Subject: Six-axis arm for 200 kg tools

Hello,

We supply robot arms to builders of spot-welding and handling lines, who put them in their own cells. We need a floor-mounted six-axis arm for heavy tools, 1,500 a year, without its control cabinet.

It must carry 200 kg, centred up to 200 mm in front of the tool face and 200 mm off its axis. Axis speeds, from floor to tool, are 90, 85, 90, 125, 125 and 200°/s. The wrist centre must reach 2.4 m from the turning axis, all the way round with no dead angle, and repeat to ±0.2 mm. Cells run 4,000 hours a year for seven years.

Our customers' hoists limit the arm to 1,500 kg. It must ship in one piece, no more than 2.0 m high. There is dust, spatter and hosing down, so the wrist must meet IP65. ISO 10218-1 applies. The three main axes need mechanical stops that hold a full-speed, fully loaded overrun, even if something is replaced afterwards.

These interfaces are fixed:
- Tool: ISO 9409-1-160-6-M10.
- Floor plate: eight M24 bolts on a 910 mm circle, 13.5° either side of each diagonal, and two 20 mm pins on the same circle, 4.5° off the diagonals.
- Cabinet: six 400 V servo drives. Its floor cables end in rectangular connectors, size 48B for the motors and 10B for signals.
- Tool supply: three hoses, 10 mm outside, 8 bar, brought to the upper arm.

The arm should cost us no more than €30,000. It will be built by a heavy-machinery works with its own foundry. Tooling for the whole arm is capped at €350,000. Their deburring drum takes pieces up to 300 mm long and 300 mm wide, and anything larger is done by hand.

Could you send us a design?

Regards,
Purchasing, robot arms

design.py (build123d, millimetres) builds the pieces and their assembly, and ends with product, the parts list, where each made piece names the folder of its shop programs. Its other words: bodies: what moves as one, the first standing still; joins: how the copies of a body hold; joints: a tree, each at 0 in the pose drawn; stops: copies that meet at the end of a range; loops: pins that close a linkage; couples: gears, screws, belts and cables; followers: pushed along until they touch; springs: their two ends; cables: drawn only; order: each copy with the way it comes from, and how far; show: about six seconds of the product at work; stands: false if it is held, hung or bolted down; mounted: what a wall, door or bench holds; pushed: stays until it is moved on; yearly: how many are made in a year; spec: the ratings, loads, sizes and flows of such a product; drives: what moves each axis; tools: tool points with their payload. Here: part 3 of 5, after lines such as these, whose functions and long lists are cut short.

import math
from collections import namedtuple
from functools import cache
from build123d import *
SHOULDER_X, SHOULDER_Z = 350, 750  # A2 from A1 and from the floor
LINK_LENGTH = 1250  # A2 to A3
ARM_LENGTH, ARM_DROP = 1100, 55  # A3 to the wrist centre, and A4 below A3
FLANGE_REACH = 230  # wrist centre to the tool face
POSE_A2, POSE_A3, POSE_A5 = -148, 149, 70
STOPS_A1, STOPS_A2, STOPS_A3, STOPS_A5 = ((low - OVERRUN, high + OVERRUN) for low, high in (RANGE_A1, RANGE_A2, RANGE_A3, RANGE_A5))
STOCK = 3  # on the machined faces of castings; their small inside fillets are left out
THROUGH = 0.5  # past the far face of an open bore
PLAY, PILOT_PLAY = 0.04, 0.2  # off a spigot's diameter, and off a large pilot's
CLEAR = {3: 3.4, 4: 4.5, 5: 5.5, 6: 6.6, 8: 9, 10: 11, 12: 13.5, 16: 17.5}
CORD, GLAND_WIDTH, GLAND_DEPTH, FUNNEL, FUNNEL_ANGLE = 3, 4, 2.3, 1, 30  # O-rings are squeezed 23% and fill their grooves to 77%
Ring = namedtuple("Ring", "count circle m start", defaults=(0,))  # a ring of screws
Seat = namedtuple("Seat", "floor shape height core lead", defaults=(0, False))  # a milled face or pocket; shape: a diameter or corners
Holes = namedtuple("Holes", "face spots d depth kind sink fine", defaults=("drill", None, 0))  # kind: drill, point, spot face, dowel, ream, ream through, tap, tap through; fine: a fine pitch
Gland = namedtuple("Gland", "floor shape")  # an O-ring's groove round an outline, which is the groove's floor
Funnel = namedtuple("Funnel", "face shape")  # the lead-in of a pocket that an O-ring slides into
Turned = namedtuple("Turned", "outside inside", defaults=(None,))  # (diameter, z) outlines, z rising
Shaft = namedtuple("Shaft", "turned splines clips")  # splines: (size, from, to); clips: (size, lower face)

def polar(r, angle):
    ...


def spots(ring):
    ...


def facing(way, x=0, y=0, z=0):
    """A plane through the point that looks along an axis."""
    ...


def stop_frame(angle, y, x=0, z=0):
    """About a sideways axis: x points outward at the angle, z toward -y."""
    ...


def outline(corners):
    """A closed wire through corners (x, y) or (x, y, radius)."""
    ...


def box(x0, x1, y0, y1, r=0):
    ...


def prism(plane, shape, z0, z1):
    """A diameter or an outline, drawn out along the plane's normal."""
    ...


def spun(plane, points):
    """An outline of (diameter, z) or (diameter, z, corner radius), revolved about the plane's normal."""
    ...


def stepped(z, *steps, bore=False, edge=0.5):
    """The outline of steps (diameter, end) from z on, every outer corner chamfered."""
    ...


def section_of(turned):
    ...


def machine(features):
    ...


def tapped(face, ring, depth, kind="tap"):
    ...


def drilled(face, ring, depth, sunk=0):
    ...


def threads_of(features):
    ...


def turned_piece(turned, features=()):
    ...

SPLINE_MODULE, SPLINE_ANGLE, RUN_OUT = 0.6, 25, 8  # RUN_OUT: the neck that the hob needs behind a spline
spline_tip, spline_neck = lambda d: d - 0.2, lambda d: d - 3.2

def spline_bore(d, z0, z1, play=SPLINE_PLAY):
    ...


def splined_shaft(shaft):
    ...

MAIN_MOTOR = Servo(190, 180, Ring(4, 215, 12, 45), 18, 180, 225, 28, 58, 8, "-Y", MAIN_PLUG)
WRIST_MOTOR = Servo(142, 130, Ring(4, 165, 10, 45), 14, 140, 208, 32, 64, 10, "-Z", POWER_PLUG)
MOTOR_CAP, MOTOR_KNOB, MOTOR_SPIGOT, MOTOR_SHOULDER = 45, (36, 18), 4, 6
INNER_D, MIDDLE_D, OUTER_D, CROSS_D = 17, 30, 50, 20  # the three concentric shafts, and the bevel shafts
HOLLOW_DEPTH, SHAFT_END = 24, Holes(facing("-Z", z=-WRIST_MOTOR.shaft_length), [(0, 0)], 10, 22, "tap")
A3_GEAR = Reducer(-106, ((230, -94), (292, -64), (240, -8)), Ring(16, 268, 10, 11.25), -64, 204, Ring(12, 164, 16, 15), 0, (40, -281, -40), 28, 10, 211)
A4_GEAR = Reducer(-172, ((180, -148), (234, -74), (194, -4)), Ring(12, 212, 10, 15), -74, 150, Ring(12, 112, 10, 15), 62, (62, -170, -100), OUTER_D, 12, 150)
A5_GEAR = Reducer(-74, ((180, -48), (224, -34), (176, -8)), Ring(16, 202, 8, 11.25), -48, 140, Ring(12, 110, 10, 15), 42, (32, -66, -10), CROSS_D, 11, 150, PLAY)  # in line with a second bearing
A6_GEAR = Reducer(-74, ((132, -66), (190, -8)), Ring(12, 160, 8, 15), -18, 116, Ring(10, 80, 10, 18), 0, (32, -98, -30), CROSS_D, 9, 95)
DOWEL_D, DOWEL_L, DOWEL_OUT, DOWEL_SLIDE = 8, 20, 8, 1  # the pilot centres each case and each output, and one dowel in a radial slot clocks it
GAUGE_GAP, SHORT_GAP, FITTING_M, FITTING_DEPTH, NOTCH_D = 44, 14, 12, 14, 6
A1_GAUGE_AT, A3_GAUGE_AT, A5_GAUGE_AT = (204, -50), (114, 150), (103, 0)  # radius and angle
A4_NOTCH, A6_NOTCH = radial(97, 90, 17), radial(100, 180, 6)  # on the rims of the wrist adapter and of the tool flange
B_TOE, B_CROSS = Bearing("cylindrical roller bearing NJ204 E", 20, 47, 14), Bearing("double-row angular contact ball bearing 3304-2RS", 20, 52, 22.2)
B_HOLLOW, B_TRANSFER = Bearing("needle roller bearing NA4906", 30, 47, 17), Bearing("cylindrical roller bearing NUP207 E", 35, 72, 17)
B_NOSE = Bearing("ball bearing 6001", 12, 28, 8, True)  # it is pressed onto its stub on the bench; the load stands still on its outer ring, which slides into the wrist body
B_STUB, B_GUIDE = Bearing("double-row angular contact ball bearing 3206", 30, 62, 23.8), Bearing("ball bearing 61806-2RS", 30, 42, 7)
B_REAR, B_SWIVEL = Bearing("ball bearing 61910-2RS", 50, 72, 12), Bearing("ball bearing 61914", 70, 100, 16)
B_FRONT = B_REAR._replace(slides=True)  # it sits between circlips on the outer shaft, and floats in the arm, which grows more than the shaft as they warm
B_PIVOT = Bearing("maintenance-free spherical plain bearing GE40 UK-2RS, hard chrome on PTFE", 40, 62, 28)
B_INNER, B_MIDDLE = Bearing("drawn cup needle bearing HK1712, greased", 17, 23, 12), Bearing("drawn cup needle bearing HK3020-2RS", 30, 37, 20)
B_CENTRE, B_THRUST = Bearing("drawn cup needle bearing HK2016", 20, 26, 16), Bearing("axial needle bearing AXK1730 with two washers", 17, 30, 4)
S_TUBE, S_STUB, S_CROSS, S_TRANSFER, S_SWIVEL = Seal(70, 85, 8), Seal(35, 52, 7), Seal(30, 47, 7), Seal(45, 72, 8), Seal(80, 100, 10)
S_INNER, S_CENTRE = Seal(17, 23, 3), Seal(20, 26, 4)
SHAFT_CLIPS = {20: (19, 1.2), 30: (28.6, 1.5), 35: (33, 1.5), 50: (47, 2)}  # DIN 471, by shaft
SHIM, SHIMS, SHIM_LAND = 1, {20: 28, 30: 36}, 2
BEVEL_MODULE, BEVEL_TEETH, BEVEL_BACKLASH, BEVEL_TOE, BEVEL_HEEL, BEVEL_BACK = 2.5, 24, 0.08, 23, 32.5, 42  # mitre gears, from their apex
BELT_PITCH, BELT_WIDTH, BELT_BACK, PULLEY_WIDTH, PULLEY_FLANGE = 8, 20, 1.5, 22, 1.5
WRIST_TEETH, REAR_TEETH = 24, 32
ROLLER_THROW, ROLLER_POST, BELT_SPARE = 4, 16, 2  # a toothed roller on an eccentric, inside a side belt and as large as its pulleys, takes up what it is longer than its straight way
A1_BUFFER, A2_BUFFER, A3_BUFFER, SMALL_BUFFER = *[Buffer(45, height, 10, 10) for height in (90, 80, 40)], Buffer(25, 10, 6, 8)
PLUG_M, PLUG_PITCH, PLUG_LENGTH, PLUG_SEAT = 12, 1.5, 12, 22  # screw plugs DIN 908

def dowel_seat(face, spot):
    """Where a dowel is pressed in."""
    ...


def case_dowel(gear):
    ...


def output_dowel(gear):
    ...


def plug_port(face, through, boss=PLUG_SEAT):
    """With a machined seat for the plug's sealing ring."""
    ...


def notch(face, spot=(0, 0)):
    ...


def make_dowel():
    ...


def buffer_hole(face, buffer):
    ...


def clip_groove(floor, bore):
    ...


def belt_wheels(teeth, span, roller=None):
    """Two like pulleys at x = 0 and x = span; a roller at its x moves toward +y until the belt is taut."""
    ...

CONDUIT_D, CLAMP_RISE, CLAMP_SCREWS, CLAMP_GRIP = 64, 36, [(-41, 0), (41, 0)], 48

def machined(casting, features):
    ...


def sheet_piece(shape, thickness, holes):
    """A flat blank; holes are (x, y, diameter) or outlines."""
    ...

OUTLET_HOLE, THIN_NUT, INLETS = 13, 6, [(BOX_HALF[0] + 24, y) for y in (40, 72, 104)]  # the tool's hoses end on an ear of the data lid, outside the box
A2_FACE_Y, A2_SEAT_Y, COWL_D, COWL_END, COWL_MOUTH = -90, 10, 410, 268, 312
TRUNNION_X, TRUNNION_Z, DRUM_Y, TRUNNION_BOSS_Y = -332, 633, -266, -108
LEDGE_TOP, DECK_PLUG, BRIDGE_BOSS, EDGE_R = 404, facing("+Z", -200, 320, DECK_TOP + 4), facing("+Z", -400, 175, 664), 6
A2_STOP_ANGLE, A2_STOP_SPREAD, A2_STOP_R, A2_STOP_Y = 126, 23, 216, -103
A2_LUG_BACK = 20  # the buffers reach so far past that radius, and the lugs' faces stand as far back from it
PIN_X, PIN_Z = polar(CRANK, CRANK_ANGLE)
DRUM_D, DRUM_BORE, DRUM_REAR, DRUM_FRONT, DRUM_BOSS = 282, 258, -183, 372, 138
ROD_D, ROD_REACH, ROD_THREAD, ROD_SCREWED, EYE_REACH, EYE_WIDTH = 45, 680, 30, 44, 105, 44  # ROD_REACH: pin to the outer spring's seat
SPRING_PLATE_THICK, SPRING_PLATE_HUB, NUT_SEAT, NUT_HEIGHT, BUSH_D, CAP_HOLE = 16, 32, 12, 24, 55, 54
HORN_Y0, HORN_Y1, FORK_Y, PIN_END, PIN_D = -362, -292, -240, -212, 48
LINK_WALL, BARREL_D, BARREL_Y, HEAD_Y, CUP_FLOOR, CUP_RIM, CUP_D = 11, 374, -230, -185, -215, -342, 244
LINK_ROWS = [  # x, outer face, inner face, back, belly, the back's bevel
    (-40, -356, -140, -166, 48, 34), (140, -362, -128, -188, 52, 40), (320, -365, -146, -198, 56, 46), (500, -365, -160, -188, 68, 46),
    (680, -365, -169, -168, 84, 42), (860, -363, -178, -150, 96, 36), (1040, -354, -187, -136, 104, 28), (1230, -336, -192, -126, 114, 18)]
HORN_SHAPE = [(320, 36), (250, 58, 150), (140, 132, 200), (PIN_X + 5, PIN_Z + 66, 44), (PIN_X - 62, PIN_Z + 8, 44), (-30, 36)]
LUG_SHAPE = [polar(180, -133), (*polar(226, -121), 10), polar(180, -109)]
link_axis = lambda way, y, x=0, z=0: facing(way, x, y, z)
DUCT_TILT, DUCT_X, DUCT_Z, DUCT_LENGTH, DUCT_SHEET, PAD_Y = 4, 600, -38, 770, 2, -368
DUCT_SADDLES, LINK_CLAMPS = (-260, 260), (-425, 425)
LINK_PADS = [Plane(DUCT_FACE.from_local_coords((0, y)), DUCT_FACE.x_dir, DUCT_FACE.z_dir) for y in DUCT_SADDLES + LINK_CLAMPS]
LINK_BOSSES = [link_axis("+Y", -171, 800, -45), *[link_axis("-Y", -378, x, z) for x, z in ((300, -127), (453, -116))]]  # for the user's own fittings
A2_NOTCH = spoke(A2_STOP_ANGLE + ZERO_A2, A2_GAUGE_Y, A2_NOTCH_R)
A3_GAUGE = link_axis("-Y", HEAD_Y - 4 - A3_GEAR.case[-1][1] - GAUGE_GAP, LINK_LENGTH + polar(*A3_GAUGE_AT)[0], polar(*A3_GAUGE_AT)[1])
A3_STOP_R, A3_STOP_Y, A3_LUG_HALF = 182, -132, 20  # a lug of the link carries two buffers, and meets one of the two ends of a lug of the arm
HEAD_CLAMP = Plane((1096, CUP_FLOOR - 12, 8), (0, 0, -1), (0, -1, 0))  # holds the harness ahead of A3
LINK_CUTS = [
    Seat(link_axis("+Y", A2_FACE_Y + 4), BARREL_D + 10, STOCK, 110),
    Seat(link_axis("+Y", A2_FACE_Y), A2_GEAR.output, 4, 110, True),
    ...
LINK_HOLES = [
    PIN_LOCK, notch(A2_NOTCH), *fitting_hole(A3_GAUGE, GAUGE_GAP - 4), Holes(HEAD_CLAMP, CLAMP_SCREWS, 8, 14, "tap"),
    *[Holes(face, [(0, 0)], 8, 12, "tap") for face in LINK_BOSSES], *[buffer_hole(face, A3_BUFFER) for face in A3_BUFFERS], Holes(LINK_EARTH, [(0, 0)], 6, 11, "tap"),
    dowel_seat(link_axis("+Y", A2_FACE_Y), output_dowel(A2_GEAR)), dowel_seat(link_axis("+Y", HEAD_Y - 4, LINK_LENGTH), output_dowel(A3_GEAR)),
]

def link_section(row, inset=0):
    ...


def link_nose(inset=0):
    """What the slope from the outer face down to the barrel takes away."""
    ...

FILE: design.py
@cache
def link_casting():
    a2, a3, side = link_axis("+Y", 0), link_axis("+Y", 0, LINK_LENGTH), Plane.XZ
    with BuildPart() as room:
        add(Solid.make_loft([link_section(row, LINK_WALL) for row in LINK_ROWS]))
        add([link_nose(LINK_WALL), prism(Plane.YZ, 900, -100, -20), prism(Plane.YZ, 1000, 1110, 1300)], mode=Mode.SUBTRACT)
        add(prism(a2, BARREL_D - 20, -131, 0), mode=Mode.SUBTRACT)
    with BuildPart() as horn:
        add(prism(side, HORN_SHAPE, -HORN_Y1, -HORN_Y0 - 2))
        fillet([e for face in horn.faces().filter_by(side) for e in face.edges() if e.center().Z > HORN_SHAPE[0][1]], EDGE_R)
    with BuildPart() as casting:
        add(Solid.make_loft([link_section(row) for row in LINK_ROWS]))
        add(link_nose(), mode=Mode.SUBTRACT)
        slope = casting.faces().filter_by(GeomType.PLANE).sort_by(Axis.Y)[0]
        fillet([e for e in slope.edges() if e.center().Y < BARREL_Y - 1], 9)
        add(spun(a2, [(0, A2_FACE_Y + 4 + STOCK), (BARREL_D - 10, A2_FACE_Y + 4 + STOCK), (BARREL_D, -120, 30), (BARREL_D, BARREL_Y - 2, 14), (0, BARREL_Y - 2)]))
        add(spun(a3, [(0, HEAD_Y + STOCK), (280, HEAD_Y + STOCK), (298, HEAD_Y - 12, 10), (282, CUP_RIM, 8), (0, CUP_RIM)]))
        add(horn.part)
        add(prism(side, LUG_SHAPE, 185, -BARREL_Y - 6))
        add(spun(link_axis("+Y", 0, PIN_X, PIN_Z), [(0, FORK_Y - STOCK), (PIN_D - 2, FORK_Y - STOCK), (PIN_D - 2, FORK_Y + 2), (76, FORK_Y + 2), (84, PIN_END + 18, 16), (0, PIN_END + 18)]))
        for sense, angle in zip((-1, 1), STOPS_A2):
            lug = [(170, 0, 0), (A2_STOP_R + 24, 0, 4), (A2_STOP_R + 14, 28, 12), (146, 76, 0)]
            add(prism(stop_frame(A2_STOP_ANGLE + angle + sense * A2_STOP_SPREAD, A2_STOP_Y), [(r, sense * (A2_LUG_BACK + t), round_) for r, t, round_ in lug], -16, 25))
        a3_lug = stop_frame(180, A3_STOP_Y, LINK_LENGTH)
        add(prism(a3_lug, box(A3_STOP_R - 30, A3_STOP_R + 23, -A3_LUG_HALF, A3_LUG_HALF, 4), -23, 60))
        add(Solid.make_loft([a3_lug.offset(z) * outline(box(A3_STOP_R - 34, A3_STOP_R + grow, -half, half, 8)) for z, grow, half in ((28, 25, 32), (65, 40, 56))]))  # its plinth
        add([prism(A2_NOTCH, 18, -12, STOCK), prism(stop_frame(0, -320, LINK_LENGTH), [(136, -24), (166, 0, 8), (136, 24)], -14, 14)])
        add(prism(link_axis("+Y", 0, PIN_X, PIN_Z), 76, HORN_Y0 - STOCK, HORN_Y0 + 10))
        add(room.part, mode=Mode.SUBTRACT)
        add([prism(pad, box(-52, 52, -18, 18, 10), -26, STOCK) for pad in LINK_PADS] + [prism(face, d, -22, 0) for face, d in zip(LINK_BOSSES, (40, 24, 24))])
        add(spun(a2, [(0, -70), (120, -70), (120, -128), (BARREL_D - 30, -128, 14), (BARREL_D - 30, BARREL_Y + 10, 14), (0, BARREL_Y + 10)])
            - prism(link_axis("+Y", 0, PIN_X, PIN_Z), 74, FORK_Y + 2, PIN_END + 16), mode=Mode.SUBTRACT)
        add(prism(facing("+X", y=-284, z=-28), box(-42, 42, -62, 62, 30), -60, 130), mode=Mode.SUBTRACT)  # the harness's mouth
        add(spun(a3, [(0, -170), (80, -170), (80, CUP_FLOOR - STOCK), (CUP_D - 8, CUP_FLOOR - STOCK, 12), (CUP_D + 4, -380), (0, -380)]), mode=Mode.SUBTRACT)
        add(prism(side, [(1240, 98), (1075, 84, 40), (1066, -62, 50), (1240, -92)], -CUP_FLOOR + 12, 380), mode=Mode.SUBTRACT)  # the cup opens into the link
        add(prism(HEAD_CLAMP, box(-52, 52, -18, 18, 10), -32, 0))
        add(prism(A3_GAUGE, 30, STOCK, 10), mode=Mode.SUBTRACT)
        add(prism(A3_GAUGE, 22, -10, STOCK))
        add(prism(Plane.XY, [(1150, -380), (1200, -246, 30), (1285, -246, 30), (1318, -380)], -170, -60), mode=Mode.SUBTRACT)  # the harness's way over the rim
        add(prism(link_axis("+Y", 0, 630, -70), 44, -200, -150), mode=Mode.SUBTRACT)  # core hole
        add(prism(link_axis("+Y", 0, PIN_X, PIN_Z), B_PIVOT.bore - 4, HORN_Y0 - STOCK, PIN_END + 5), mode=Mode.SUBTRACT)
    return casting.part


@cache
def make_link():
    return machined(link_casting(), LINK_CUTS + LINK_HOLES)


# Duct: a channel along y, its web on z = 0, its legs toward +z
DUCT_HALF, DUCT_LEG, DUCT_BEND = 53, 72, 3
DUCT_HOLES = [(x, y, CLEAR[8]) for y in DUCT_SADDLES for x, _ in CLAMP_SCREWS]


@cache
def make_duct():
    w, t, r = DUCT_HALF, DUCT_SHEET, DUCT_BEND
    with BuildPart() as duct:
        add(prism(Plane.XZ, [(-w, DUCT_LEG), (-w, 0, r + t), (w, 0, r + t), (w, DUCT_LEG), (w - t, DUCT_LEG), (w - t, t, r), (t - w, t, r), (t - w, DUCT_LEG)], -DUCT_LENGTH / 2, DUCT_LENGTH / 2))
        add([prism(facing("+Z", x, y), d, 0, t) for x, y, d in DUCT_HOLES], mode=Mode.SUBTRACT)
    return duct.part


# ---------------------------------------------------------------- arm; A3 is the y axis
ARM_WALL, ARM_REAR, ARM_FRONT, ARM_SEAT_Y, ARM_MOTOR_Y, MOTOR_ROW = 12, -205, 626, -95, 100, 164
ARM_ROWS = [  # x, half width, bottom, top, corner radius
    (ARM_REAR - STOCK, 86, -305, 190, 22), (-90, 90, -286, 180, 30), (30, 93, -260, 160, 44), (150, 99, -226, 126, 66),
    (270, 109, -190, 82, 94), (390, 116, -172, 62, 112), (490, 116, -171, 61, 113), (600, 116, -171, 61, 113)]
BULKHEAD, FRONT_WEB, RING_FLOAT = -136, 572, 1  # the rear faces of the outer shaft's two bearings, and the room behind the front one
MOTOR_SLIDE = 3  # the A4 and A5 motors slide so far each way along the row, to slacken and to tension their belts
a4_axis = lambda way, x, z=0: facing(way, x, 0, z - ARM_DROP)
WRIST_MOTOR_FACES = [a4_axis("-X", ARM_REAR, z) for z in (MOTOR_ROW, -MOTOR_ROW, 0)]  # A4, A5, A6
ARM_CLAMPS = [Plane((x, 0, z), (polar(1, slope)[0], 0, -polar(1, slope)[1]), (polar(1, slope)[1], 0, polar(1, slope)[0])) for x, z, slope in ((196, 116, 20), (312, 80, 10))]
CLAMP_PAD = 14  # the clamps' pads are cored from inside, so that they freeze with the wall
# The stop lug is one arc round the A3 reducer, with a face for a buffer at each end. Its root is longer, and the wall under it thicker, to spread the blow
ARM_LUG_FACE, ARM_LUG_TOE, ARM_LUG_BORE = A3_LUG_HALF + A3_BUFFER.height, 30, 326
ARM_LUG_PAD, ARM_LUG_PAD_Y = box(90, 240, -50, 200, 20), -75
ARM_LUG_RIM = [(A3_STOP_R + 23, ARM_LUG_FACE, 3), (A3_STOP_R + 10, ARM_LUG_FACE + 56, 12)]
both_ends = lambda half: [(*polar(math.hypot(x, y), 180 + angle + side * math.degrees(math.atan2(y, x))), r) for side, angle in zip((-1, 1), STOPS_A3) for x, y, r in half[::-side]]
ARM_LUG = both_ends([(100, ARM_LUG_FACE, 3), *ARM_LUG_RIM])
ARM_LUG_ROOT = both_ends([(100, ARM_LUG_FACE - ARM_LUG_TOE, 3), (A3_STOP_R, ARM_LUG_FACE - ARM_LUG_TOE, 12), *ARM_LUG_RIM])
ARM_LUG_ENDS = [stop_frame(180 + angle, A3_STOP_Y - 23).from_local_coords((A3_STOP_R - 10, side * (ARM_LUG_FACE + 28))) for side, angle in zip((-1, 1), STOPS_A3)]
ACCESS_FACE = facing("+Y", -154, 92, MOTOR_ROW / 2 - ARM_DROP)  # the A4 belt's tension is measured through it
CLIP_FACE, CLIP_RISE = facing("+Y", -70, 96, 135), 44
ARM_BOSSES = [facing("+Z", -150, 0, 196), *[facing(way, -36, side * 94, -209) for way, side in (("+Y", 1), ("-Y", -1))]]  # for lifting eyes


def motor_seat(face, slides):
    r = WRIST_MOTOR.pilot / 2
    return Seat(face.offset(-6), box(-r, r, -r - MOTOR_SLIDE, r + MOTOR_SLIDE, r), 6, 110) if slides else Seat(face.offset(-6), 2 * r, 6, 110, True)


ARM_CUTS = [
    Seat(facing("-Y", y=ARM_SEAT_Y), 306, 2 * STOCK, 210),
    Seat(facing("-Y", y=ARM_SEAT_Y + 34), A3_GEAR.case[0][0], 34, 210, True),
    tapped(facing("-Y", y=ARM_SEAT_Y), A3_GEAR.flange_ring, 23),
    Seat(facing("+Y", y=ARM_MOTOR_Y), box(-108, 108, -108, 108, 24), STOCK),
    Seat(facing("+Y", y=ARM_MOTOR_Y - 6), MAIN_MOTOR.pilot, 6, 0, True),
    Seat(facing("+Y", y=ARM_MOTOR_Y - 37), 120, 31),
    tapped(facing("+Y", y=ARM_MOTOR_Y), MAIN_MOTOR.screws, 24),
    Seat(ACCESS_FACE, 70, STOCK),
    Seat(ACCESS_FACE.offset(-20), CAP_HOLE, 20, 48, True),
    Seat(a4_axis("+X", ARM_FRONT), 246, STOCK, 160),
    Seat(a4_axis("+X", ARM_FRONT - 38), A4_GEAR.case[0][0], 38, 160, True),
    tapped(a4_axis("+X", ARM_FRONT), A4_GEAR.flange_ring, 19),
    Seat(facing("-X", ARM_REAR), box(-96, 96, -315, 200, 12), STOCK),
    *[cut for k, face in enumerate(WRIST_MOTOR_FACES) for cut in (motor_seat(face, k < 2), tapped(face, WRIST_MOTOR.screws, 20))],
    Seat(a4_axis("-X", BULKHEAD + B_REAR.width), B_REAR.outer, B_REAR.width + 5, 56, True),
    clip_groove(a4_axis("-X", BULKHEAD), B_REAR.outer),
    Seat(a4_axis("+X", FRONT_WEB - RING_FLOAT), B_FRONT.outer, RING_FLOAT + B_FRONT.width + 1, 56, True),
    dowel_seat(facing("-Y", y=ARM_SEAT_Y), case_dowel(A3_GEAR)),
    dowel_seat(a4_axis("+X", ARM_FRONT), case_dowel(A4_GEAR)),
]
INTERFACE_PAD, INTERFACE_SCREWS = facing("+Y", 250, 116, -ARM_DROP), [(42, -22), (42, 22)]
ARM_HOLES = [*[Holes(face, CLAMP_SCREWS, 8, CLAMP_PAD, "tap through") for face in ARM_CLAMPS], Holes(INTERFACE_PAD, INTERFACE_SCREWS, 8, 14, "tap"),
             Holes(CLIP_FACE, [(0, 0)], 8, 14, "tap"), *[Holes(face, [(0, 0)], 16, 20, "tap") for face in ARM_BOSSES]]


def arm_section(row, inset=0):
    x, half, low, high, r = row
    return facing("+X", x) * outline(box(inset - half, half - inset, low + inset, high - inset, r - inset))


@cache
def arm_casting():
    a3, a4 = facing("+Y"), a4_axis("+X", 0)
    with BuildPart() as room:
        add(Solid.make_loft([arm_section(row, ARM_WALL) for row in ARM_ROWS]))
        add([prism(a4, 900, -300, ARM_REAR + 30), prism(a4, 400, FRONT_WEB - 5, 700), prism(a3, 296, -120, ARM_SEAT_Y + 32), prism(a3, box(-98, 98, -98, 98, 20), ARM_MOTOR_Y - 36, 120)], mode=Mode.SUBTRACT)
        add(prism(a4, box(-100, 100, -50, 50), BULKHEAD - 5, BULKHEAD + 17), mode=Mode.SUBTRACT)
        add([prism(face, box(-47, 47, -14, 14, 5), -30, -CLAMP_PAD) for face in ARM_CLAMPS])
        add(prism(Plane.XZ, ARM_LUG_PAD, -ARM_LUG_PAD_Y, 130), mode=Mode.SUBTRACT)
    with BuildPart() as casting:
        add(Solid.make_loft([arm_section(row) for row in ARM_ROWS]))
        add(spun(a4, [(0, 558), (222, 558), (238, 576, 8), (238, ARM_FRONT + STOCK), (0, ARM_FRONT + STOCK)]))
        add([prism(a3, 296, ARM_SEAT_Y - STOCK, -50), prism(a3, box(-98, 98, -98, 98, 20), 60, ARM_MOTOR_Y + STOCK)])
        add(prism(Plane.XZ, ARM_LUG_ROOT, 40, -ARM_SEAT_Y - 1))
        add(prism(Plane.XZ, ARM_LUG, -ARM_SEAT_Y - 1, 23 - A3_STOP_Y) - prism(Plane.XZ, ARM_LUG_BORE, 0, 200))
        add([prism(face, box(-54, 54, -20, 20, 10), -CLAMP_PAD, 0) for face in ARM_CLAMPS])
        add(room.part, mode=Mode.SUBTRACT)
        add([prism(INTERFACE_PAD, box(8, 64, -40, 40, 10), -24, 0), prism(ACCESS_FACE, 66, -10, STOCK)])
        add([prism(CLIP_FACE, 26, -24, 0), *[prism(face, 38, -34, 0) for face in ARM_BOSSES]])
        add([prism(a3, 224, -120, ARM_SEAT_Y + 35), prism(a4, 174, FRONT_WEB + B_REAR.width + 1, 700), prism(a4, B_REAR.outer - 6, BULKHEAD - 6, 700)], mode=Mode.SUBTRACT)
        add(prism(a4, box(-48, 48, -MOTOR_ROW - 48, MOTOR_ROW + 48, 40), ARM_REAR + 8, ARM_REAR + 31), mode=Mode.SUBTRACT)  # the A5 belt's way
        add([prism(face, 112, -31, 5) for face in WRIST_MOTOR_FACES] + [prism(ACCESS_FACE, 48, -22, 5)], mode=Mode.SUBTRACT)
    return casting.part


@cache
def make_arm():
    return machined(arm_casting(), ARM_CUTS + ARM_HOLES)


# Interface plate, where the tool's supply lines end: it lies on z = 0 and is bent up at y = 0, into the foot that bears on the arm
INTERFACE_SHEET, INTERFACE_BEND, INTERFACE_FOOT, INTERFACE_NECK = 6, 10, 60, 40
INTERFACE_EDGE = [(INTERFACE_NECK, 85, 30), (160, 85, 35), (160, 175, 35), (40, 175, 8), (40, 245, 8), (-95, 245, 60), (-190, 185, 20), (-190, 35, 10), (-155, 35, 10), (-115, 75, 40), (-INTERFACE_NECK, 75, 30)]
OUTLETS, SPARE_SOCKET = [(12, 215), (12, 165), (-70, 200)], (116, 130)
INTERFACE_HOLES = [*[(x, y, OUTLET_HOLE) for x, y in OUTLETS], (*SPARE_SOCKET, CAP_HOLE), box(-165, -140, 100, 170, 12)]


@cache
def make_interface_plate():
    t, r = INTERFACE_SHEET, INTERFACE_BEND
    with BuildPart() as plate:
        add(sheet_piece([(-INTERFACE_NECK, r + t), (INTERFACE_NECK, r + t), *INTERFACE_EDGE], t, INTERFACE_HOLES))
        add(prism(Plane.YZ, [(r + t, 0), (r + t, t), (t, t, r), (t, INTERFACE_FOOT), (0, INTERFACE_FOOT), (0, 0, r + t)], -INTERFACE_NECK, INTERFACE_NECK))
        add([prism(facing("+Y", x, 0, z), CLEAR[8], 0, t) for z, x in INTERFACE_SCREWS], mode=Mode.SUBTRACT)
    return plate.part


@cache
def make_hose_coupling():
    with BuildPart() as coupling:
        add(spun(Plane.XY, [(6, 2 - FITTING_DEPTH), (FITTING_M, 2 - FITTING_DEPTH), (FITTING_M, 0), (20, 0), (20, 14), (25, 15), (25, 36), (16, 40), (16, 48), (6, 48)]))
        with BuildSketch():
            RegularPolygon(11, 6, major_radius=False)
            Circle(3, mode=Mode.SUBTRACT)
        extrude(amount=8)
    return coupling.part


@cache
def make_dummy_plug():
    with BuildPart() as plug:
        add(spun(Plane.XY, [(d + CAP_HOLE, z) for d, z in ((-6, -9), (-1, -9), (1.2, -7), (1.2, 0), (12, 0), (12, 10), (4, 12))] + [(CAP_HOLE + 4, 34, 3), (0, 34), (0, 30), (CAP_HOLE - 6, 30)]))
    return plug.part


@cache
def make_cable_clip():
    """A cushioned ring on a stud; the cables run along x."""
    with BuildPart() as clip:
        add([prism(Plane.XY, 8, -12, 0), prism(Plane.XY, 14, 0, CLIP_RISE - 28), prism(facing("+X", z=CLIP_RISE), 62, -8, 8)])
        add(prism(facing("+X", z=CLIP_RISE), 53, -8, 8), mode=Mode.SUBTRACT)
    return clip.part


@cache
def make_thin_nut():
    with BuildPart() as nut:
        with BuildSketch():
            RegularPolygon(9, 6, major_radius=False)
            Circle(FITTING_M / 2, mode=Mode.SUBTRACT)
        extrude(amount=THIN_NUT)
    return nut.part


# Concentric drive shafts along z, which is the arm's x. They stay in the arm; the wrist plugs onto their splines
A4_FACE, CROSS_X = 774, (-235, -167)  # the cross shafts of A5 and A6, from the wrist centre
A5_APEX, A6_APEX = (ARM_LENGTH + x for x in CROSS_X)
REAR_BELTS, MOTOR_HUB = (-154, -183), (-16, 45)  # A4, A5; one pulley serves both motors, turned end for end
STUB_END, FLOAT = 3, 0.5  # a shaft beyond its hub, for the circlip; the end play of a plugged shaft
OUTER_ENDS, MIDDLE_ENDS = (REAR_BELTS[0] - PULLEY_WIDTH / 2 - 6, 650), (REAR_BELTS[1] - PULLEY_WIDTH / 2 - 4, 686)
INNER_ENDS = (ARM_REAR - HOLLOW_DEPTH + FLOAT, 707)
A5_STUB_REAR, A6_STUB_REAR, SLEEVE_GRIP = MIDDLE_ENDS[1] + 44, INNER_ENDS[1] + 2, 17
CUP_DEPTH = 86  # the inner shaft's cups lie so deep in the middle shaft that it whirls only at 4000 rpm


def spline_from(d, z):
    """Steps of a spline that ends at z, and of its neck."""
    return (spline_tip(d), z), (spline_neck(d), z + RUN_OUT)


def spline_to(d, z, end):
    """Steps of a neck, and of the spline from z to the shaft's end."""
    return (spline_neck(d), z), (spline_tip(d), end)


def plain_shaft(d, ends, splines, inside, clips):
    """One diameter, with a spline at each end; splines: where they end toward the middle."""
    outside = stepped(ends[0], *spline_from(d, splines[0]), (d, splines[1] - RUN_OUT), *spline_to(d, splines[1], ends[1]))
    return Shaft(Turned(outside, inside), [(d, ends[0], splines[0]), (d, splines[1], ends[1])], [(d, z) for z in clips])


def clips_round(d, low, high):
    """The lower faces of two circlips, with what they hold between them."""
    return low - SHAFT_CLIPS[d][1], high


OUTER_SHAFT = plain_shaft(OUTER_D, OUTER_ENDS, (BULKHEAD - RUN_OUT, OUTER_ENDS[1] - 38),
                          stepped(OUTER_ENDS[0], (B_MIDDLE.outer, OUTER_ENDS[0] + B_MIDDLE.width), (34, OUTER_ENDS[1] - B_GUIDE.width), (B_GUIDE.outer, OUTER_ENDS[1]), bore=True),
                          clips_round(OUTER_D, REAR_BELTS[0] - PULLEY_WIDTH / 2, BULKHEAD + B_REAR.width) + clips_round(OUTER_D, FRONT_WEB, FRONT_WEB + B_FRONT.width))
MIDDLE_SHAFT = plain_shaft(MIDDLE_D, MIDDLE_ENDS, (REAR_BELTS[1] + 3, MIDDLE_ENDS[1] - SLEEVE_GRIP - 3),
                           stepped(MIDDLE_ENDS[0], (B_INNER.outer, MIDDLE_ENDS[0] + CUP_DEPTH), (21, MIDDLE_ENDS[1] - CUP_DEPTH), (B_INNER.outer, MIDDLE_ENDS[1]), bore=True, edge=0.3),
                           clips_round(MIDDLE_D, REAR_BELTS[1] - PULLEY_WIDTH / 2, OUTER_ENDS[1]))
INNER_SHAFT = plain_shaft(INNER_D, INNER_ENDS, (ARM_REAR + MOTOR_SPIGOT, INNER_ENDS[1] - SLEEVE_GRIP), None, ())


@cache
def make_outer_shaft():
    return splined_shaft(OUTER_SHAFT)


@cache
def make_middle_shaft():
    return splined_shaft(MIDDLE_SHAFT)


@cache
def make_inner_shaft():
    return splined_shaft(INNER_SHAFT)


@cache
def make_coupling(d, outside, gap, through):
    """Splined sleeve; its middle stands between the two shafts' ends, and the first of these is z = 0."""
    ends = -SLEEVE_GRIP, gap + SLEEVE_GRIP
    with BuildPart() as sleeve:
        revolve(section_of(Turned(stepped(ends[0], (outside, ends[1])), [(d + 2, ends[0]), (d - 2, ends[0] + 2), (through, ends[0] + 2), (through, ends[1] - 2), (d - 2, ends[1] - 2), (d + 2, ends[1])])), Axis.Z)
        add([spline_bore(d, ends[0], FLOAT / 2), spline_bore(d, gap - FLOAT / 2, ends[1])], mode=Mode.SUBTRACT, clean=False)
    return sleeve.part


# ---------------------------------------------------------------- wrist; the wrist centre is the origin, A5 the y axis
ROOT_X, ROOT_D, ROOT_RING, ROOT_PILOT = -300, 194, Ring(16, 176, 8, 11.25), 130
CHEEK_R, CHEEK_X, CHEEK_Y, CHEEK_FLOOR, CHEEK_INNER, CHEEK_ROOM = 86, -204, -150, -99, -90, 68
SWIVEL_Y0, SWIVEL_Y1, SWIVEL_D, NECK_D, NECK_FROM, NECK_END = -70, 62, 200, 178, 115, 140
NECK_ROUND = 10  # of the collar that passes round the far cheek; it leaves room for the fillets between that cheek's ring and the body
A5_FACE = SWIVEL_Y1 - 4  # the floor of the recess for the reducer's output
FAR_CHEEK_Y, FAR_CHEEK_D = (SWIVEL_Y1 + 3, A5_FACE - A5_GEAR.case[1][1]), 224
oblong = lambda r, x0=CHEEK_X, x1=0: box(x0 - r, x1 + r, -r, r, r)
COVER_RING_R, COVER_THICK, COVER_GRIP = 77, 22, 7
SIDE_SCREWS = [*[(x, s * COVER_RING_R) for x in (-189, -126, -63, 0) for s in (-1, 1)], *[polar(COVER_RING_R, a) for a in (-45, 0, 45)],
               *[(CHEEK_X + polar(COVER_RING_R, a)[0], polar(COVER_RING_R, a)[1]) for a in (130, 180, 230)]]
CARRIER_R, CARRIER_FLANGE, CARRIER_NOSE, CARRIER_MID = 35, 6, BEVEL_BACK - 1, sum(CROSS_X) / 2
CARRIER_SCREWS = [(CARRIER_MID + x, z) for x in (-16, 16) for z in (-45, 45)]
JOURNAL_RING, JOURNAL_PILOT, JOURNAL_FLANGE = Ring(6, 108, 6), 92, 6
SIDE_BELTS, ROLLER_X, ROLLER_SIDES = (147, 119), (-120, -88), (-1, 1)  # A5, A6: from the wrist centre toward -y, and the span that each roller pushes
ROLLERS = [(x, side * belt_wheels(WRIST_TEETH, -cross, x - cross)[1][1]) for x, cross, side in zip(ROLLER_X, CROSS_X, ROLLER_SIDES)]
NOSE_BEARING, NOSE_D, NOSE_MOUTH = -152, 38, 4  # the A6 stub's front bearing, whose bored seat has a cast funnel for a mouth
NOSE_SHIM_BORE, NOSE_SHIM_D = 20, B_NOSE.outer - 0.2  # a shim DIN 988 under its outer ring, picked from a set, leaves the stub 0.03 to 0.08 of end play
cheek = lambda y: facing("-Y", y=y)
# The bevel rooms of the wrist body and of the swivel housing hold 0.5 l each of gear oil ISO VG 320. They work upside down, so they are sealed and have no vent
WRIST_PLUGS, PLUG_BOSS = [facing(way, -258, 0, z) for way, z in (("+Z", 96), ("-Z", -96))], 30  # to fill and to drain
A5_STOP_X = 165  # two buffers in the scallops meet the A6 reducer's case
A5_BUFFERS = [Plane((Rot(0, angle, 0) * Pos(A5_STOP_X, 0, side * (A6_GEAR.case[1][0] / 2 + SMALL_BUFFER.height))).position, (0, 1, 0), (Rot(0, angle, 0) * Pos(0, 0, -side)).position)
              for side, angle in zip((1, -1), STOPS_A5)]
WRIST_CUTS = [
    Seat(facing("-X", ROOT_X), ROOT_D + 10, STOCK, 90),
    Seat(facing("-X", ROOT_X + 6), ROOT_PILOT, 6, 90, True),
    tapped(facing("-X", ROOT_X), ROOT_RING, 16),
    dowel_seat(facing("-X", ROOT_X), (-ROOT_RING.circle / 2, 0)),
    Holes(facing("-X", NOSE_BEARING - NOSE_MOUTH), [(0, 0)], B_NOSE.outer, NOSE_MOUTH + B_NOSE.width + SHIM, "ream"),
    Seat(cheek(CHEEK_Y), oblong(CHEEK_R + 5), STOCK, oblong(CHEEK_ROOM - 10)),
    Seat(cheek(CHEEK_FLOOR), oblong(CHEEK_ROOM - 0.5), STOCK),
    Seat(cheek(1 - CARRIER_NOSE), oblong(CARRIER_R, *CROSS_X), 1 - CHEEK_FLOOR - CARRIER_NOSE, oblong(CARRIER_R - 8, *CROSS_X)),
    Funnel(cheek(CHEEK_FLOOR), oblong(CARRIER_R, *CROSS_X)),
    Seat(cheek(SWIVEL_Y0 - 2), JOURNAL_PILOT, SWIVEL_Y0 - 2 - CHEEK_FLOOR, 80, True),
    Holes(cheek(CHEEK_Y), SIDE_SCREWS, 5, 12, "tap"),
    Holes(cheek(CHEEK_FLOOR), CARRIER_SCREWS + spots(JOURNAL_RING), 6, 12, "tap"),
    Holes(cheek(CHEEK_FLOOR), [(x - ROLLER_THROW, z) for x, z in ROLLERS], 8, 16, "tap"),
    Seat(facing("+Y", y=FAR_CHEEK_Y[1]), FAR_CHEEK_D + 8, STOCK, 160),
    Seat(facing("+Y", y=FAR_CHEEK_Y[0] - 1), A5_GEAR.case[2][0], FAR_CHEEK_Y[1] - FAR_CHEEK_Y[0] + 1, 160, True),
    tapped(facing("+Y", y=FAR_CHEEK_Y[1]), A5_GEAR.flange_ring, 18),
    dowel_seat(facing("+Y", y=FAR_CHEEK_Y[1]), case_dowel(A5_GEAR)),
    Holes(facing("+Y", y=FAR_CHEEK_Y[1]), [polar(*A5_GAUGE_AT)], 9, FAR_CHEEK_Y[1] - FAR_CHEEK_Y[0]),
    *[cut for face in WRIST_PLUGS for cut in plug_port(face, 30, PLUG_BOSS)],
]
WRIST_HOLES = [buffer_hole(face, SMALL_BUFFER) for face in A5_BUFFERS]


@cache
def wrist_casting():
    side, a4, a5 = Plane.XZ, facing("+X"), facing("+Y")
    with BuildPart() as casting:
        add(spun(a4, [(0, ROOT_X - STOCK), (ROOT_D, ROOT_X - STOCK), (ROOT_D, ROOT_X + 20, 4), (180, ROOT_X + 40, 30), (172, -108), (0, -108)]))
        add(prism(side, oblong(CHEEK_R), -CHEEK_INNER, -CHEEK_Y + STOCK))
        add(prism(side, box(CHEEK_X - CHEEK_R + 2, -110, 4 - CHEEK_R, CHEEK_R - 4, CHEEK_R - 4.5), 0, 1 - CHEEK_INNER))
        add(prism(a5, 2 * CHEEK_R - 6, CHEEK_INNER - 1, SWIVEL_Y0 - 3))
        add(prism(side, [(-270, -40, 30), (-170, -78, 80), (0, -78), (0, 78), (-170, 78, 80), (-270, 40, 30)], 2 - FAR_CHEEK_Y[1], -30))
        add(prism(side, box(-108, 130, -130, 130), -FAR_CHEEK_Y[0], -SWIVEL_Y0 + 3), mode=Mode.SUBTRACT)
        add(prism(a5, FAR_CHEEK_D, FAR_CHEEK_Y[0], FAR_CHEEK_Y[1] + STOCK))
        add([prism(face, PLUG_BOSS, -16, STOCK) for face in WRIST_PLUGS])
        for a in STOPS_A5:  # scallops for the swivel housing's neck
            neck = a4.rotated((0, a, 0))
            add(spun(neck, [(0, NECK_FROM - 2), (NECK_D + 6, NECK_FROM - 2, NECK_ROUND + 2), (NECK_D + 6, NECK_END - 8), (206, NECK_END - 3), (206, 260), (0, 260)]), mode=Mode.SUBTRACT)
            add(prism(neck, NECK_D + 6, 0, NECK_END) - [prism(a5, 2 * FAR_CHEEK_D, FAR_CHEEK_Y[0], 130), prism(a5, FAR_CHEEK_D - 6, -130, SWIVEL_Y0 - 3)], mode=Mode.SUBTRACT)
        add([prism(facing("+Y", x - ROLLER_THROW, 0, z), 26, CHEEK_INNER - 1, SWIVEL_Y0 - 3) for x, z in ROLLERS])
        add(prism(side, oblong(CHEEK_ROOM), -CHEEK_FLOOR + STOCK, 170), mode=Mode.SUBTRACT)
        add(prism(side, oblong(CARRIER_R - 2, *CROSS_X), -35, 170), mode=Mode.SUBTRACT)
        add(spun(a4, [(0, -310), (100, -310), (100, -284, 6), (138, -270, 10), (138, -198, 20), (60, -160, 10), (0, -160)]), mode=Mode.SUBTRACT)
        add([prism(a4, NOSE_D, NOSE_BEARING - 3, -125), *[prism(face, 30, -24, -1) for face in A5_BUFFERS]])
        add([prism(face, SMALL_BUFFER.d + 8, 0, 30) for face in A5_BUFFERS], mode=Mode.SUBTRACT)
        add(spun(facing("+X", NOSE_BEARING), [(0, -NOSE_MOUTH), (B_NOSE.outer + 4, -NOSE_MOUTH), (B_NOSE.outer - 5, 0.5), (B_NOSE.outer - 5, B_NOSE.width + 4), (0, B_NOSE.width + 4)]), mode=Mode.SUBTRACT)
        add([prism(a5, JOURNAL_PILOT - 6, -110, 0), prism(a5, A5_GEAR.case[2][0] - 6, 0, 110)], mode=Mode.SUBTRACT)
    return casting.part


@cache
def make_wrist_body():
    return machined(wrist_casting(), WRIST_CUTS + WRIST_HOLES)


# Side cover: its seat is z = 0
COVER_PLUG = facing("+Z", -40, 0, COVER_THICK)
SIDE_COVER_CUTS = [
    Seat(facing("-Z"), oblong(CHEEK_R + 5), STOCK, oblong(CHEEK_ROOM - 10)),
    Holes(facing("+Z", z=COVER_THICK), SIDE_SCREWS, CLEAR[5], COVER_THICK, "drill", (10, COVER_THICK - COVER_GRIP)),
]


@cache
def side_cover_casting():
    with BuildPart() as casting:
        add(prism(Plane.XY, oblong(CHEEK_R), -STOCK, COVER_THICK))
        fillet(casting.edges().group_by(Axis.Z)[-1], 13)
        add(prism(Plane.XY, oblong(CHEEK_ROOM), -STOCK, COVER_THICK - 6), mode=Mode.SUBTRACT)
        fillet(casting.faces().filter_by(Plane.XY).sort_by(Axis.Z)[1].edges(), 4)
        add(spun(COVER_PLUG, [(20, 0), (22, -1.5), (28, -1.5), (30, 0)]), mode=Mode.SUBTRACT)
    return casting.part


@cache
def make_side_cover():
    return machined(side_cover_casting(), SIDE_COVER_CUTS)


# Wrist adapter: z = 0 on the A4 reducer's output
GEAR_SEAT = BEVEL_BACK + SHIM  # from a mitre gear's apex to what its shim bears on
GEAR_NECK = GEAR_SEAT - SHIM_LAND  # and to where the neck of its spline ends
ADAPTER_FACE, STUB_BEARING = ARM_LENGTH + ROOT_X - A4_FACE, A5_APEX - GEAR_SEAT - B_STUB.width
STUB_CLIP = STUB_BEARING + B_STUB.width - A4_FACE
WRIST_ADAPTER = Turned(stepped(-3, (A4_GEAR.output + 10, 9), (ROOT_D, ADAPTER_FACE), (ROOT_PILOT - PILOT_PLAY, ADAPTER_FACE + 5), (76, STUB_CLIP + 5)),
                       stepped(-3, (A4_GEAR.output, 0), (S_STUB.outer, S_STUB.width), (48, STUB_BEARING - A4_FACE - 1), (55, STUB_BEARING - A4_FACE), (B_STUB.outer, STUB_CLIP + 5), bore=True))

WRIST_ADAPTER_CUTS = [drilled(facing("-Z", z=9), ROOT_RING, ADAPTER_FACE - 9), tapped(facing("-Z"), A4_GEAR.output_ring, 21), dowel_seat(facing("-Z"), output_dowel(A4_GEAR)),
                      Holes(facing("-Z", z=9), [(ROOT_RING.circle / 2, 0)], DOWEL_D + PLAY, ADAPTER_FACE - 9, "ream through"), clip_groove(facing("+Z", z=STUB_CLIP), B_STUB.outer), notch(A4_NOTCH)]

# The wrist's two input stubs, along the arm's x. The A5 stub runs in the adapter; the A6 stub runs in it and in the wrist body, on both sides of its gear
A5_STUB_END, A6_STUB_END = A5_APEX - BEVEL_TOE + STUB_END, A6_APEX - BEVEL_TOE + STUB_END
A5_STUB_SPLINES, A6_STUB_SPLINES = (A5_STUB_REAR + SLEEVE_GRIP, A5_APEX - GEAR_NECK + RUN_OUT), (A6_STUB_REAR + SLEEVE_GRIP, A6_APEX - GEAR_NECK + RUN_OUT)
STUB_CUP = STUB_BEARING - B_INNER.width - 4
A5_STUB = Shaft(Turned(stepped(A5_STUB_REAR, *spline_from(MIDDLE_D, A5_STUB_SPLINES[0]), (S_STUB.bore, STUB_BEARING), (B_STUB.bore, A5_APEX - GEAR_NECK), *spline_to(MIDDLE_D, A5_STUB_SPLINES[1], A5_STUB_END)),
                       stepped(A5_STUB_REAR, (B_INNER.outer, STUB_CUP + B_INNER.width), (20, A5_STUB_END), bore=True)),
                [(MIDDLE_D, A5_STUB_REAR, A5_STUB_SPLINES[0]), (MIDDLE_D, A5_STUB_SPLINES[1], A5_STUB_END)], [(MIDDLE_D, A5_APEX - BEVEL_TOE)])
A6_STUB = Shaft(Turned(stepped(A6_STUB_REAR, *spline_from(INNER_D, A6_STUB_SPLINES[0]), (INNER_D, A5_STUB_END + B_THRUST.width), (28, A6_APEX - GEAR_SEAT), (CROSS_D, A6_APEX - GEAR_NECK),
                               *spline_to(CROSS_D, A6_STUB_SPLINES[1], A6_STUB_END), (16, ARM_LENGTH + NOSE_BEARING), (B_NOSE.bore, ARM_LENGTH + NOSE_BEARING + B_NOSE.width))),
                [(INNER_D, A6_STUB_REAR, A6_STUB_SPLINES[0]), (CROSS_D, A6_STUB_SPLINES[1], A6_STUB_END)], [(CROSS_D, A6_APEX - BEVEL_TOE)])

# Bevel shafts: z runs from the gear's apex outward. The inner bearing runs in the oil; the seal lies between it and the outer one, which stands right under the pulley.
# The inner one's outer ring lies on a shoulder, and the rib of its inner ring keeps it there.
# With 920 N of belt pull and rated torque an outer 3304 carries up to 1650 N, and lasts 15000 h at full speed, 45000 h at a working third of it
PULLEY_HUB = (-PULLEY_WIDTH / 2 - RUN_OUT, PULLEY_WIDTH / 2 + PULLEY_FLANGE)
CROSS_CLIPS = [z + PULLEY_HUB[0] for z in SIDE_BELTS]  # the outer bearings' outer faces
CARRIER_TOP, TOWER_TOP, TOWER_D = CARRIER_FLANGE - CHEEK_FLOOR, CROSS_CLIPS[0] + 5, 66


def bevel_shaft_of(belt):
    toe, clip, end = BEVEL_TOE - STUB_END, belt + PULLEY_HUB[0], belt + PULLEY_HUB[1] + STUB_END
    land = (CROSS_D + 7, GEAR_SEAT + B_TOE.width + 1), (S_CROSS.bore, clip - B_CROSS.width - 1), (CROSS_D + 7, clip - B_CROSS.width)
    outside = stepped(toe, *spline_from(CROSS_D, GEAR_NECK - RUN_OUT), (CROSS_D, GEAR_SEAT + B_TOE.width), *land, (CROSS_D, clip), *spline_to(CROSS_D, clip + RUN_OUT, end))
    return Shaft(Turned(outside), [(CROSS_D, toe, GEAR_NECK - RUN_OUT), (CROSS_D, clip + RUN_OUT, end)], [(CROSS_D, z) for z in clips_round(CROSS_D, BEVEL_TOE, belt + PULLEY_HUB[1])])


def bevel_bores(face, clip, top):
    """The stepped bore of a bevel shaft; face: a plane through its apex."""
    outer = clip - B_CROSS.width
    return [Seat(face.offset(outer - 0.5), B_CROSS.outer, top - outer + 0.5, 0, True), Seat(face.offset(GEAR_SEAT), B_TOE.outer, outer - 0.5 - GEAR_SEAT, 0, True),
            Seat(face.offset(CARRIER_NOSE - THROUGH), 41, GEAR_SEAT - CARRIER_NOSE + THROUGH), clip_groove(face.offset(clip), B_CROSS.outer)]


LONG_BEVEL_SHAFT, BEVEL_SHAFT = (bevel_shaft_of(belt) for belt in SIDE_BELTS)
# The transfer shaft takes the pull of both belts, the A5 belt's through the centre shaft. Both its roller bearings run in the oil, and the seal is outermost, on a collar:
# the NUP207 carries 4100 N and lasts 32000 h at full speed, the NA4906 2150 N and 20000 h
JOURNAL_TOP = JOURNAL_FLANGE - CHEEK_FLOOR
TRANSFER_COLLAR, TRANSFER_HUB = JOURNAL_TOP - S_TRANSFER.width - 4, (JOURNAL_TOP - SIDE_BELTS[1], PULLEY_WIDTH / 2)
TRANSFER_BEARING, TRANSFER_END = TRANSFER_COLLAR - B_TRANSFER.width, SIDE_BELTS[1] + PULLEY_HUB[1] + STUB_END
TRANSFER_SHAFT = Shaft(Turned(stepped(BEVEL_TOE - STUB_END, *spline_from(B_HOLLOW.bore, GEAR_NECK - RUN_OUT), (B_HOLLOW.bore, GEAR_SEAT + B_HOLLOW.width), (B_HOLLOW.bore + 2.5, TRANSFER_BEARING - 6),
                                      (B_TRANSFER.bore, TRANSFER_COLLAR), (S_TRANSFER.bore, JOURNAL_TOP), *spline_to(B_TRANSFER.bore, JOURNAL_TOP + RUN_OUT, TRANSFER_END)),
                              stepped(BEVEL_TOE - STUB_END, (CROSS_D + 2, TRANSFER_END - B_CENTRE.width - S_CENTRE.width), (B_CENTRE.outer, TRANSFER_END), bore=True)),
                       [(B_HOLLOW.bore, BEVEL_TOE - STUB_END, GEAR_NECK - RUN_OUT), (B_TRANSFER.bore, JOURNAL_TOP + RUN_OUT, TRANSFER_END)],
                       [(B_HOLLOW.bore, BEVEL_TOE - SHAFT_CLIPS[B_HOLLOW.bore][1]), *[(B_TRANSFER.bore, z) for z in clips_round(B_TRANSFER.bore, TRANSFER_BEARING, SIDE_BELTS[1] + TRANSFER_HUB[1])]])
CENTRE_HUB = (-PULLEY_WIDTH / 2, PULLEY_HUB[1])
CENTRE_INPUT = [z - A5_FACE for z in A5_GEAR.sleeve[1:]]
CENTRE_SHAFT = plain_shaft(CROSS_D, (CENTRE_INPUT[0] - STUB_END, SIDE_BELTS[0] + CENTRE_HUB[1] + STUB_END), (CENTRE_INPUT[1] - RUN_OUT, SIDE_BELTS[0] + CENTRE_HUB[0] + RUN_OUT), None,
                           (CENTRE_INPUT[0] - SHAFT_CLIPS[CROSS_D][1], SIDE_BELTS[0] + CENTRE_HUB[1]))
SWIVEL_SEAL, HOLLOW_CLIP = -SWIVEL_Y0 - S_SWIVEL.width, GEAR_SEAT + B_HOLLOW.width
SWIVEL_BEARING = SWIVEL_SEAL - B_SWIVEL.width
JOURNAL = Turned(stepped(CARRIER_NOSE, (B_SWIVEL.bore, SWIVEL_SEAL), (S_SWIVEL.bore, -SWIVEL_Y0 + 3), (JOURNAL_PILOT - PLAY, -CHEEK_FLOOR), (122, JOURNAL_TOP)),
                 stepped(CARRIER_NOSE, (43, GEAR_SEAT), (B_HOLLOW.outer, HOLLOW_CLIP + 6), (64, TRANSFER_BEARING), (B_TRANSFER.outer, JOURNAL_TOP), bore=True))
JOURNAL_CUTS = [drilled(facing("+Z", z=JOURNAL_TOP), JOURNAL_RING, JOURNAL_FLANGE), clip_groove(facing("+Z", z=TRANSFER_COLLAR), B_TRANSFER.outer),
                clip_groove(facing("+Z", z=HOLLOW_CLIP), B_HOLLOW.outer)]
CARRIER_SEAL = 84  # an O-ring round the carrier's body shuts the oil room off from the belts
CARRIER_GLAND = Gland(facing("-Z", z=CARRIER_SEAL + GLAND_WIDTH / 2), oblong(CARRIER_R - GLAND_DEPTH, *CROSS_X))
CARRIER_BODY = oblong(CARRIER_R - PLAY, *CROSS_X)
carrier_ear = lambda s: [(CARRIER_MID + s * x, s * y, r) for x, y, r in ((26, CARRIER_R - PLAY, 6.5), (26, 54, 9), (-26, 54, 9), (-26, CARRIER_R - PLAY, 6.5))]
CARRIER_EARS = [CARRIER_BODY[0], *carrier_ear(-1), *CARRIER_BODY[1:3], *carrier_ear(1), CARRIER_BODY[3]]
CARRIER_CUTS = [*[cut for x, clip, top in zip(CROSS_X, CROSS_CLIPS, (TOWER_TOP, CARRIER_TOP)) for cut in bevel_bores(facing("+Z", x), clip, top)],
                Holes(facing("+Z", z=CARRIER_TOP), CARRIER_SCREWS, CLEAR[6], CARRIER_FLANGE), CARRIER_GLAND]


@cache
def make_wrist_adapter():
    return turned_piece(WRIST_ADAPTER, WRIST_ADAPTER_CUTS)


@cache
def make_a5_stub():
    return splined_shaft(A5_STUB)


@cache
def make_a6_stub():
    return splined_shaft(A6_STUB)


@cache
def make_bevel_shaft():
    return splined_shaft(BEVEL_SHAFT)


@cache
def make_long_bevel_shaft():
    return splined_shaft(LONG_BEVEL_SHAFT)


@cache
def make_transfer_shaft():
    return splined_shaft(TRANSFER_SHAFT)


@cache
def make_centre_shaft():
    return splined_shaft(CENTRE_SHAFT)


@cache
def make_journal():
    return turned_piece(JOURNAL, JOURNAL_CUTS)


@cache
def make_bearing_carrier():
    with BuildPart() as carrier:
        add(prism(Plane.XY, CARRIER_BODY, CARRIER_NOSE, CARRIER_TOP))
        add(prism(Plane.XY, CARRIER_EARS, -CHEEK_FLOOR, CARRIER_TOP))
        add(prism(facing("+Z", CROSS_X[0]), TOWER_D, CARRIER_TOP, TOWER_TOP))
        machine(CARRIER_CUTS)
    return carrier.part


@cache
def make_carrier_seal():
    """An O-ring as it lies in the carrier's groove, drawn free."""
    path = outline(oblong(CARRIER_R - GLAND_DEPTH + CORD / 2, *CROSS_X))
    with BuildPart() as ring:
        with BuildSketch(Plane(path @ 0, z_dir=path % 0)):
            Circle(CORD / 2)
        sweep(path=path)
    return ring.part


# Swivel housing: A6 is its x axis
A6_FACE = NECK_END - A6_GEAR.case[0][1]
SWIVEL_PLUG, SWIVEL_PLUG_WALL = facing("-X", STOCK - SWIVEL_D / 2), 16  # fills or drains, as A5 and A4 are turned
SWIVEL_CORE, SWIVEL_BOSS_D, SWIVEL_BOSS_Y = B_SWIVEL.outer - 8, B_SWIVEL.outer + 18, 4 - SWIVEL_BEARING  # the boss of the one bore for bearing and seal
NECK_FLAT, GAUGE_PAD_D = SWIVEL_Y1 - 1, SWIVEL_D + 12  # the neck is cast flat up to its collar, with a pad that is milled for the gauge's feeler
SWIVEL_CUTS = [
    Seat(cheek(SWIVEL_Y0), 2 * NECK_FROM - 8, STOCK, 70),
    Seat(cheek(-SWIVEL_BEARING), B_SWIVEL.outer, B_SWIVEL.width + S_SWIVEL.width, 70, True),
    Seat(facing("+Y", y=SWIVEL_Y1), 2 * NECK_FROM - 2, STOCK),
    Seat(facing("+Y", y=A5_FACE), A5_GEAR.output, SWIVEL_Y1 - A5_FACE, 0, True),
    Seat(facing("+Y", y=34), 28, A5_FACE - 34),
    tapped(facing("+Y", y=A5_FACE), A5_GEAR.output_ring, 21),
    dowel_seat(facing("+Y", y=A5_FACE), output_dowel(A5_GEAR)),
    Seat(facing("+X", NECK_END), NECK_D + 10, STOCK, 100),
    Seat(facing("+X", NECK_END - 10), A6_GEAR.case[0][0], 10, 100, True),
    Seat(facing("+X", CARRIER_TOP), 70, STOCK),
    *bevel_bores(facing("+X"), CROSS_CLIPS[1], CARRIER_TOP),
    tapped(facing("+X", NECK_END), A6_GEAR.flange_ring, 16),
    dowel_seat(facing("+X", NECK_END), case_dowel(A6_GEAR)),
    *plug_port(SWIVEL_PLUG, SWIVEL_PLUG_WALL),
]
SWIVEL_HOLES = [notch(facing("+Y", y=SWIVEL_Y1), polar(*A5_GAUGE_AT))]


@cache
def swivel_casting():
    a5, a6 = facing("+Y"), facing("+X")
    with BuildPart() as casting:
        add(prism(a6, NECK_D, 0, NECK_END + STOCK))
        add(spun(a5, [(0, SWIVEL_Y1 + STOCK), (GAUGE_PAD_D, SWIVEL_Y1 + STOCK), (GAUGE_PAD_D + 14, NECK_FLAT), (2 * SWIVEL_D, NECK_FLAT), (2 * SWIVEL_D, 120), (0, 120)]), mode=Mode.SUBTRACT)
        add(spun(a6, [(0, NECK_FROM), (NECK_D, NECK_FROM, NECK_ROUND), (NECK_D, NECK_END + STOCK), (0, NECK_END + STOCK)]))
        add(prism(a5, 2 * NECK_FROM - 6, -120, SWIVEL_Y0 - STOCK), mode=Mode.SUBTRACT)
        add(spun(a5, [(0, SWIVEL_Y0 - STOCK), (SWIVEL_D - 16, SWIVEL_Y0 - STOCK), (SWIVEL_D, -40, 60), (SWIVEL_D, SWIVEL_Y1 + STOCK), (0, SWIVEL_Y1 + STOCK)]))
        add(spun(a5, [(0, -80), (SWIVEL_CORE, -80), (SWIVEL_CORE, SWIVEL_BOSS_Y), (SWIVEL_BOSS_D, SWIVEL_BOSS_Y, 4), (SWIVEL_BOSS_D + 10, -55, 4), (SWIVEL_D - 34, -54, 14), (SWIVEL_D - 26, 26, 14), (90, 26), (76, 35), (0, 35)])
            - spun(a6, [(0, CARRIER_NOSE), (60, CARRIER_NOSE, 3), (70, 100), (0, 100)]), mode=Mode.SUBTRACT)
        add(spun(a6, [(0, CARRIER_TOP + STOCK), (104, CARRIER_TOP + STOCK, 10), (108, 150), (0, 150)]) + prism(a6, 35, 36, 120), mode=Mode.SUBTRACT)
        add(prism(SWIVEL_PLUG, PLUG_SEAT + 4, -SWIVEL_PLUG_WALL, -STOCK))
    return casting.part


@cache
def make_swivel_housing():
    return machined(swivel_casting(), SWIVEL_CUTS + SWIVEL_HOLES)


CAP_RING, CAP_THICK = Ring(4, 165, 5, 45), 14
A5_CAP = Turned([(178, 0), (180, 1), (180, 9), (170, CAP_THICK)])
A5_CAP_CUTS = [drilled(facing("+Z", z=CAP_THICK), CAP_RING, CAP_THICK, 8)]


@cache
def make_a5_cap():
    return turned_piece(A5_CAP, A5_CAP_CUTS)


# Tool flange ISO 9409-1-160-6-M10; z = 0 on the A6 reducer's output
FLANGE_THICK, FLANGE_SKIRT, TOOL_RING, TOOL_PILOT = FLANGE_REACH - A6_FACE, 7, Ring(6, 160, 10, 30), 100
TOOL_FLANGE = Turned(stepped(-FLANGE_SKIRT, (200, FLANGE_THICK), edge=1.5), stepped(-FLANGE_SKIRT, (A6_GEAR.output, 0), (40, FLANGE_THICK - 8), (TOOL_PILOT, FLANGE_THICK), bore=True))
TOOL_FLANGE_CUTS = [
    drilled(facing("+Z", z=FLANGE_THICK - 8), A6_GEAR.output_ring, FLANGE_THICK - 8, 10),
    tapped(facing("+Z", z=FLANGE_THICK), TOOL_RING, 18),
    Holes(facing("+Z", z=FLANGE_THICK), [(TOOL_RING.circle / 2, 0)], 10, 12, "ream"),
    dowel_seat(facing("-Z"), output_dowel(A6_GEAR)),
    notch(A6_NOTCH),
]


@cache
def make_tool_flange():
    return turned_piece(TOOL_FLANGE, TOOL_FLANGE_CUTS)


# ---------------------------------------------------------------- where everything stands
BASE = COLUMN = Location()
LINK = Pos(SHOULDER_X, 0, SHOULDER_Z) * Rot(0, POSE_A2, 0)
ARM = LINK * Pos(LINK_LENGTH, 0, 0) * Rot(0, POSE_A3, 0)
WRIST = ARM * Pos(ARM_LENGTH, 0, -ARM_DROP)
SWIVEL = WRIST * Rot(0, POSE_A5, 0)
PIVOT, PIN = Vector(TRUNNION_X, DRUM_Y, TRUNNION_Z), (LINK * Pos(PIN_X, DRUM_Y, PIN_Z)).position
PIN_REACH = (PIN - PIVOT).length
DRUM = Plane(PIVOT, PIN - PIVOT, (PIN - PIVOT).cross(Vector(0, 1, 0))).location
SPRING_FITTED = round(DRUM_FRONT - PIN_REACH + ROD_REACH, 2)
FLIP = Rot(180, 0, 0)
ORANGE, BLACK, STEEL, GEAR_STEEL = "#e06a14 paint", "#1c1c1e paint", "bright steel", "alloy steel 42CrMo4"
PIECES, COPIES, MAKERS, PRESSED, CLIPPED = {}, {}, {}, [], []


def up(z, turn=0):
    return Pos(0, 0, z) * Rot(0, 0, turn)


def on(frame, plane):
    return frame * plane.location


def part(name, maker, entry, *copies):
    """A piece, the call that builds it, and its copies as (body, place). Gives the names of these copies."""
    PIECES[name], MAKERS[name] = entry, maker
    COPIES[name] = COPIES.get(name, []) + list(copies)
    return [f"{name}-{len(COPIES[name]) - k}" for k in range(len(copies))][::-1]


def made(name, maker, material, finish, *copies, cuts=(), threads=()):
    """A made piece, with the dowels that are pressed into it."""
    names = part(name, maker, {"folder": name.lower().replace(" ", "_"), "material": material, "finish": finish, "threads": threads_of(cuts) + list(threads)}, *copies)
    for seat in (f for f in cuts if isinstance(f, Holes) and f.kind == "dowel"):
        body, place = copies[0]
        pressed(names[0], bought("Dowel", (make_dowel,), f"hardened dowel pin {DOWEL_D} m6 x {DOWEL_L}", "steel", STEEL, 8, (body, on(place, seat.face) * Pos(*seat.spots[0], 0))))
    return names


def copy_of(name):
    """A copy's body and place."""
    piece, k = name.rsplit("-", 1)
    return COPIES[piece][int(k) - 1]


def pressed(host, names):
    PRESSED.extend((name, host) for name in names)
    return names
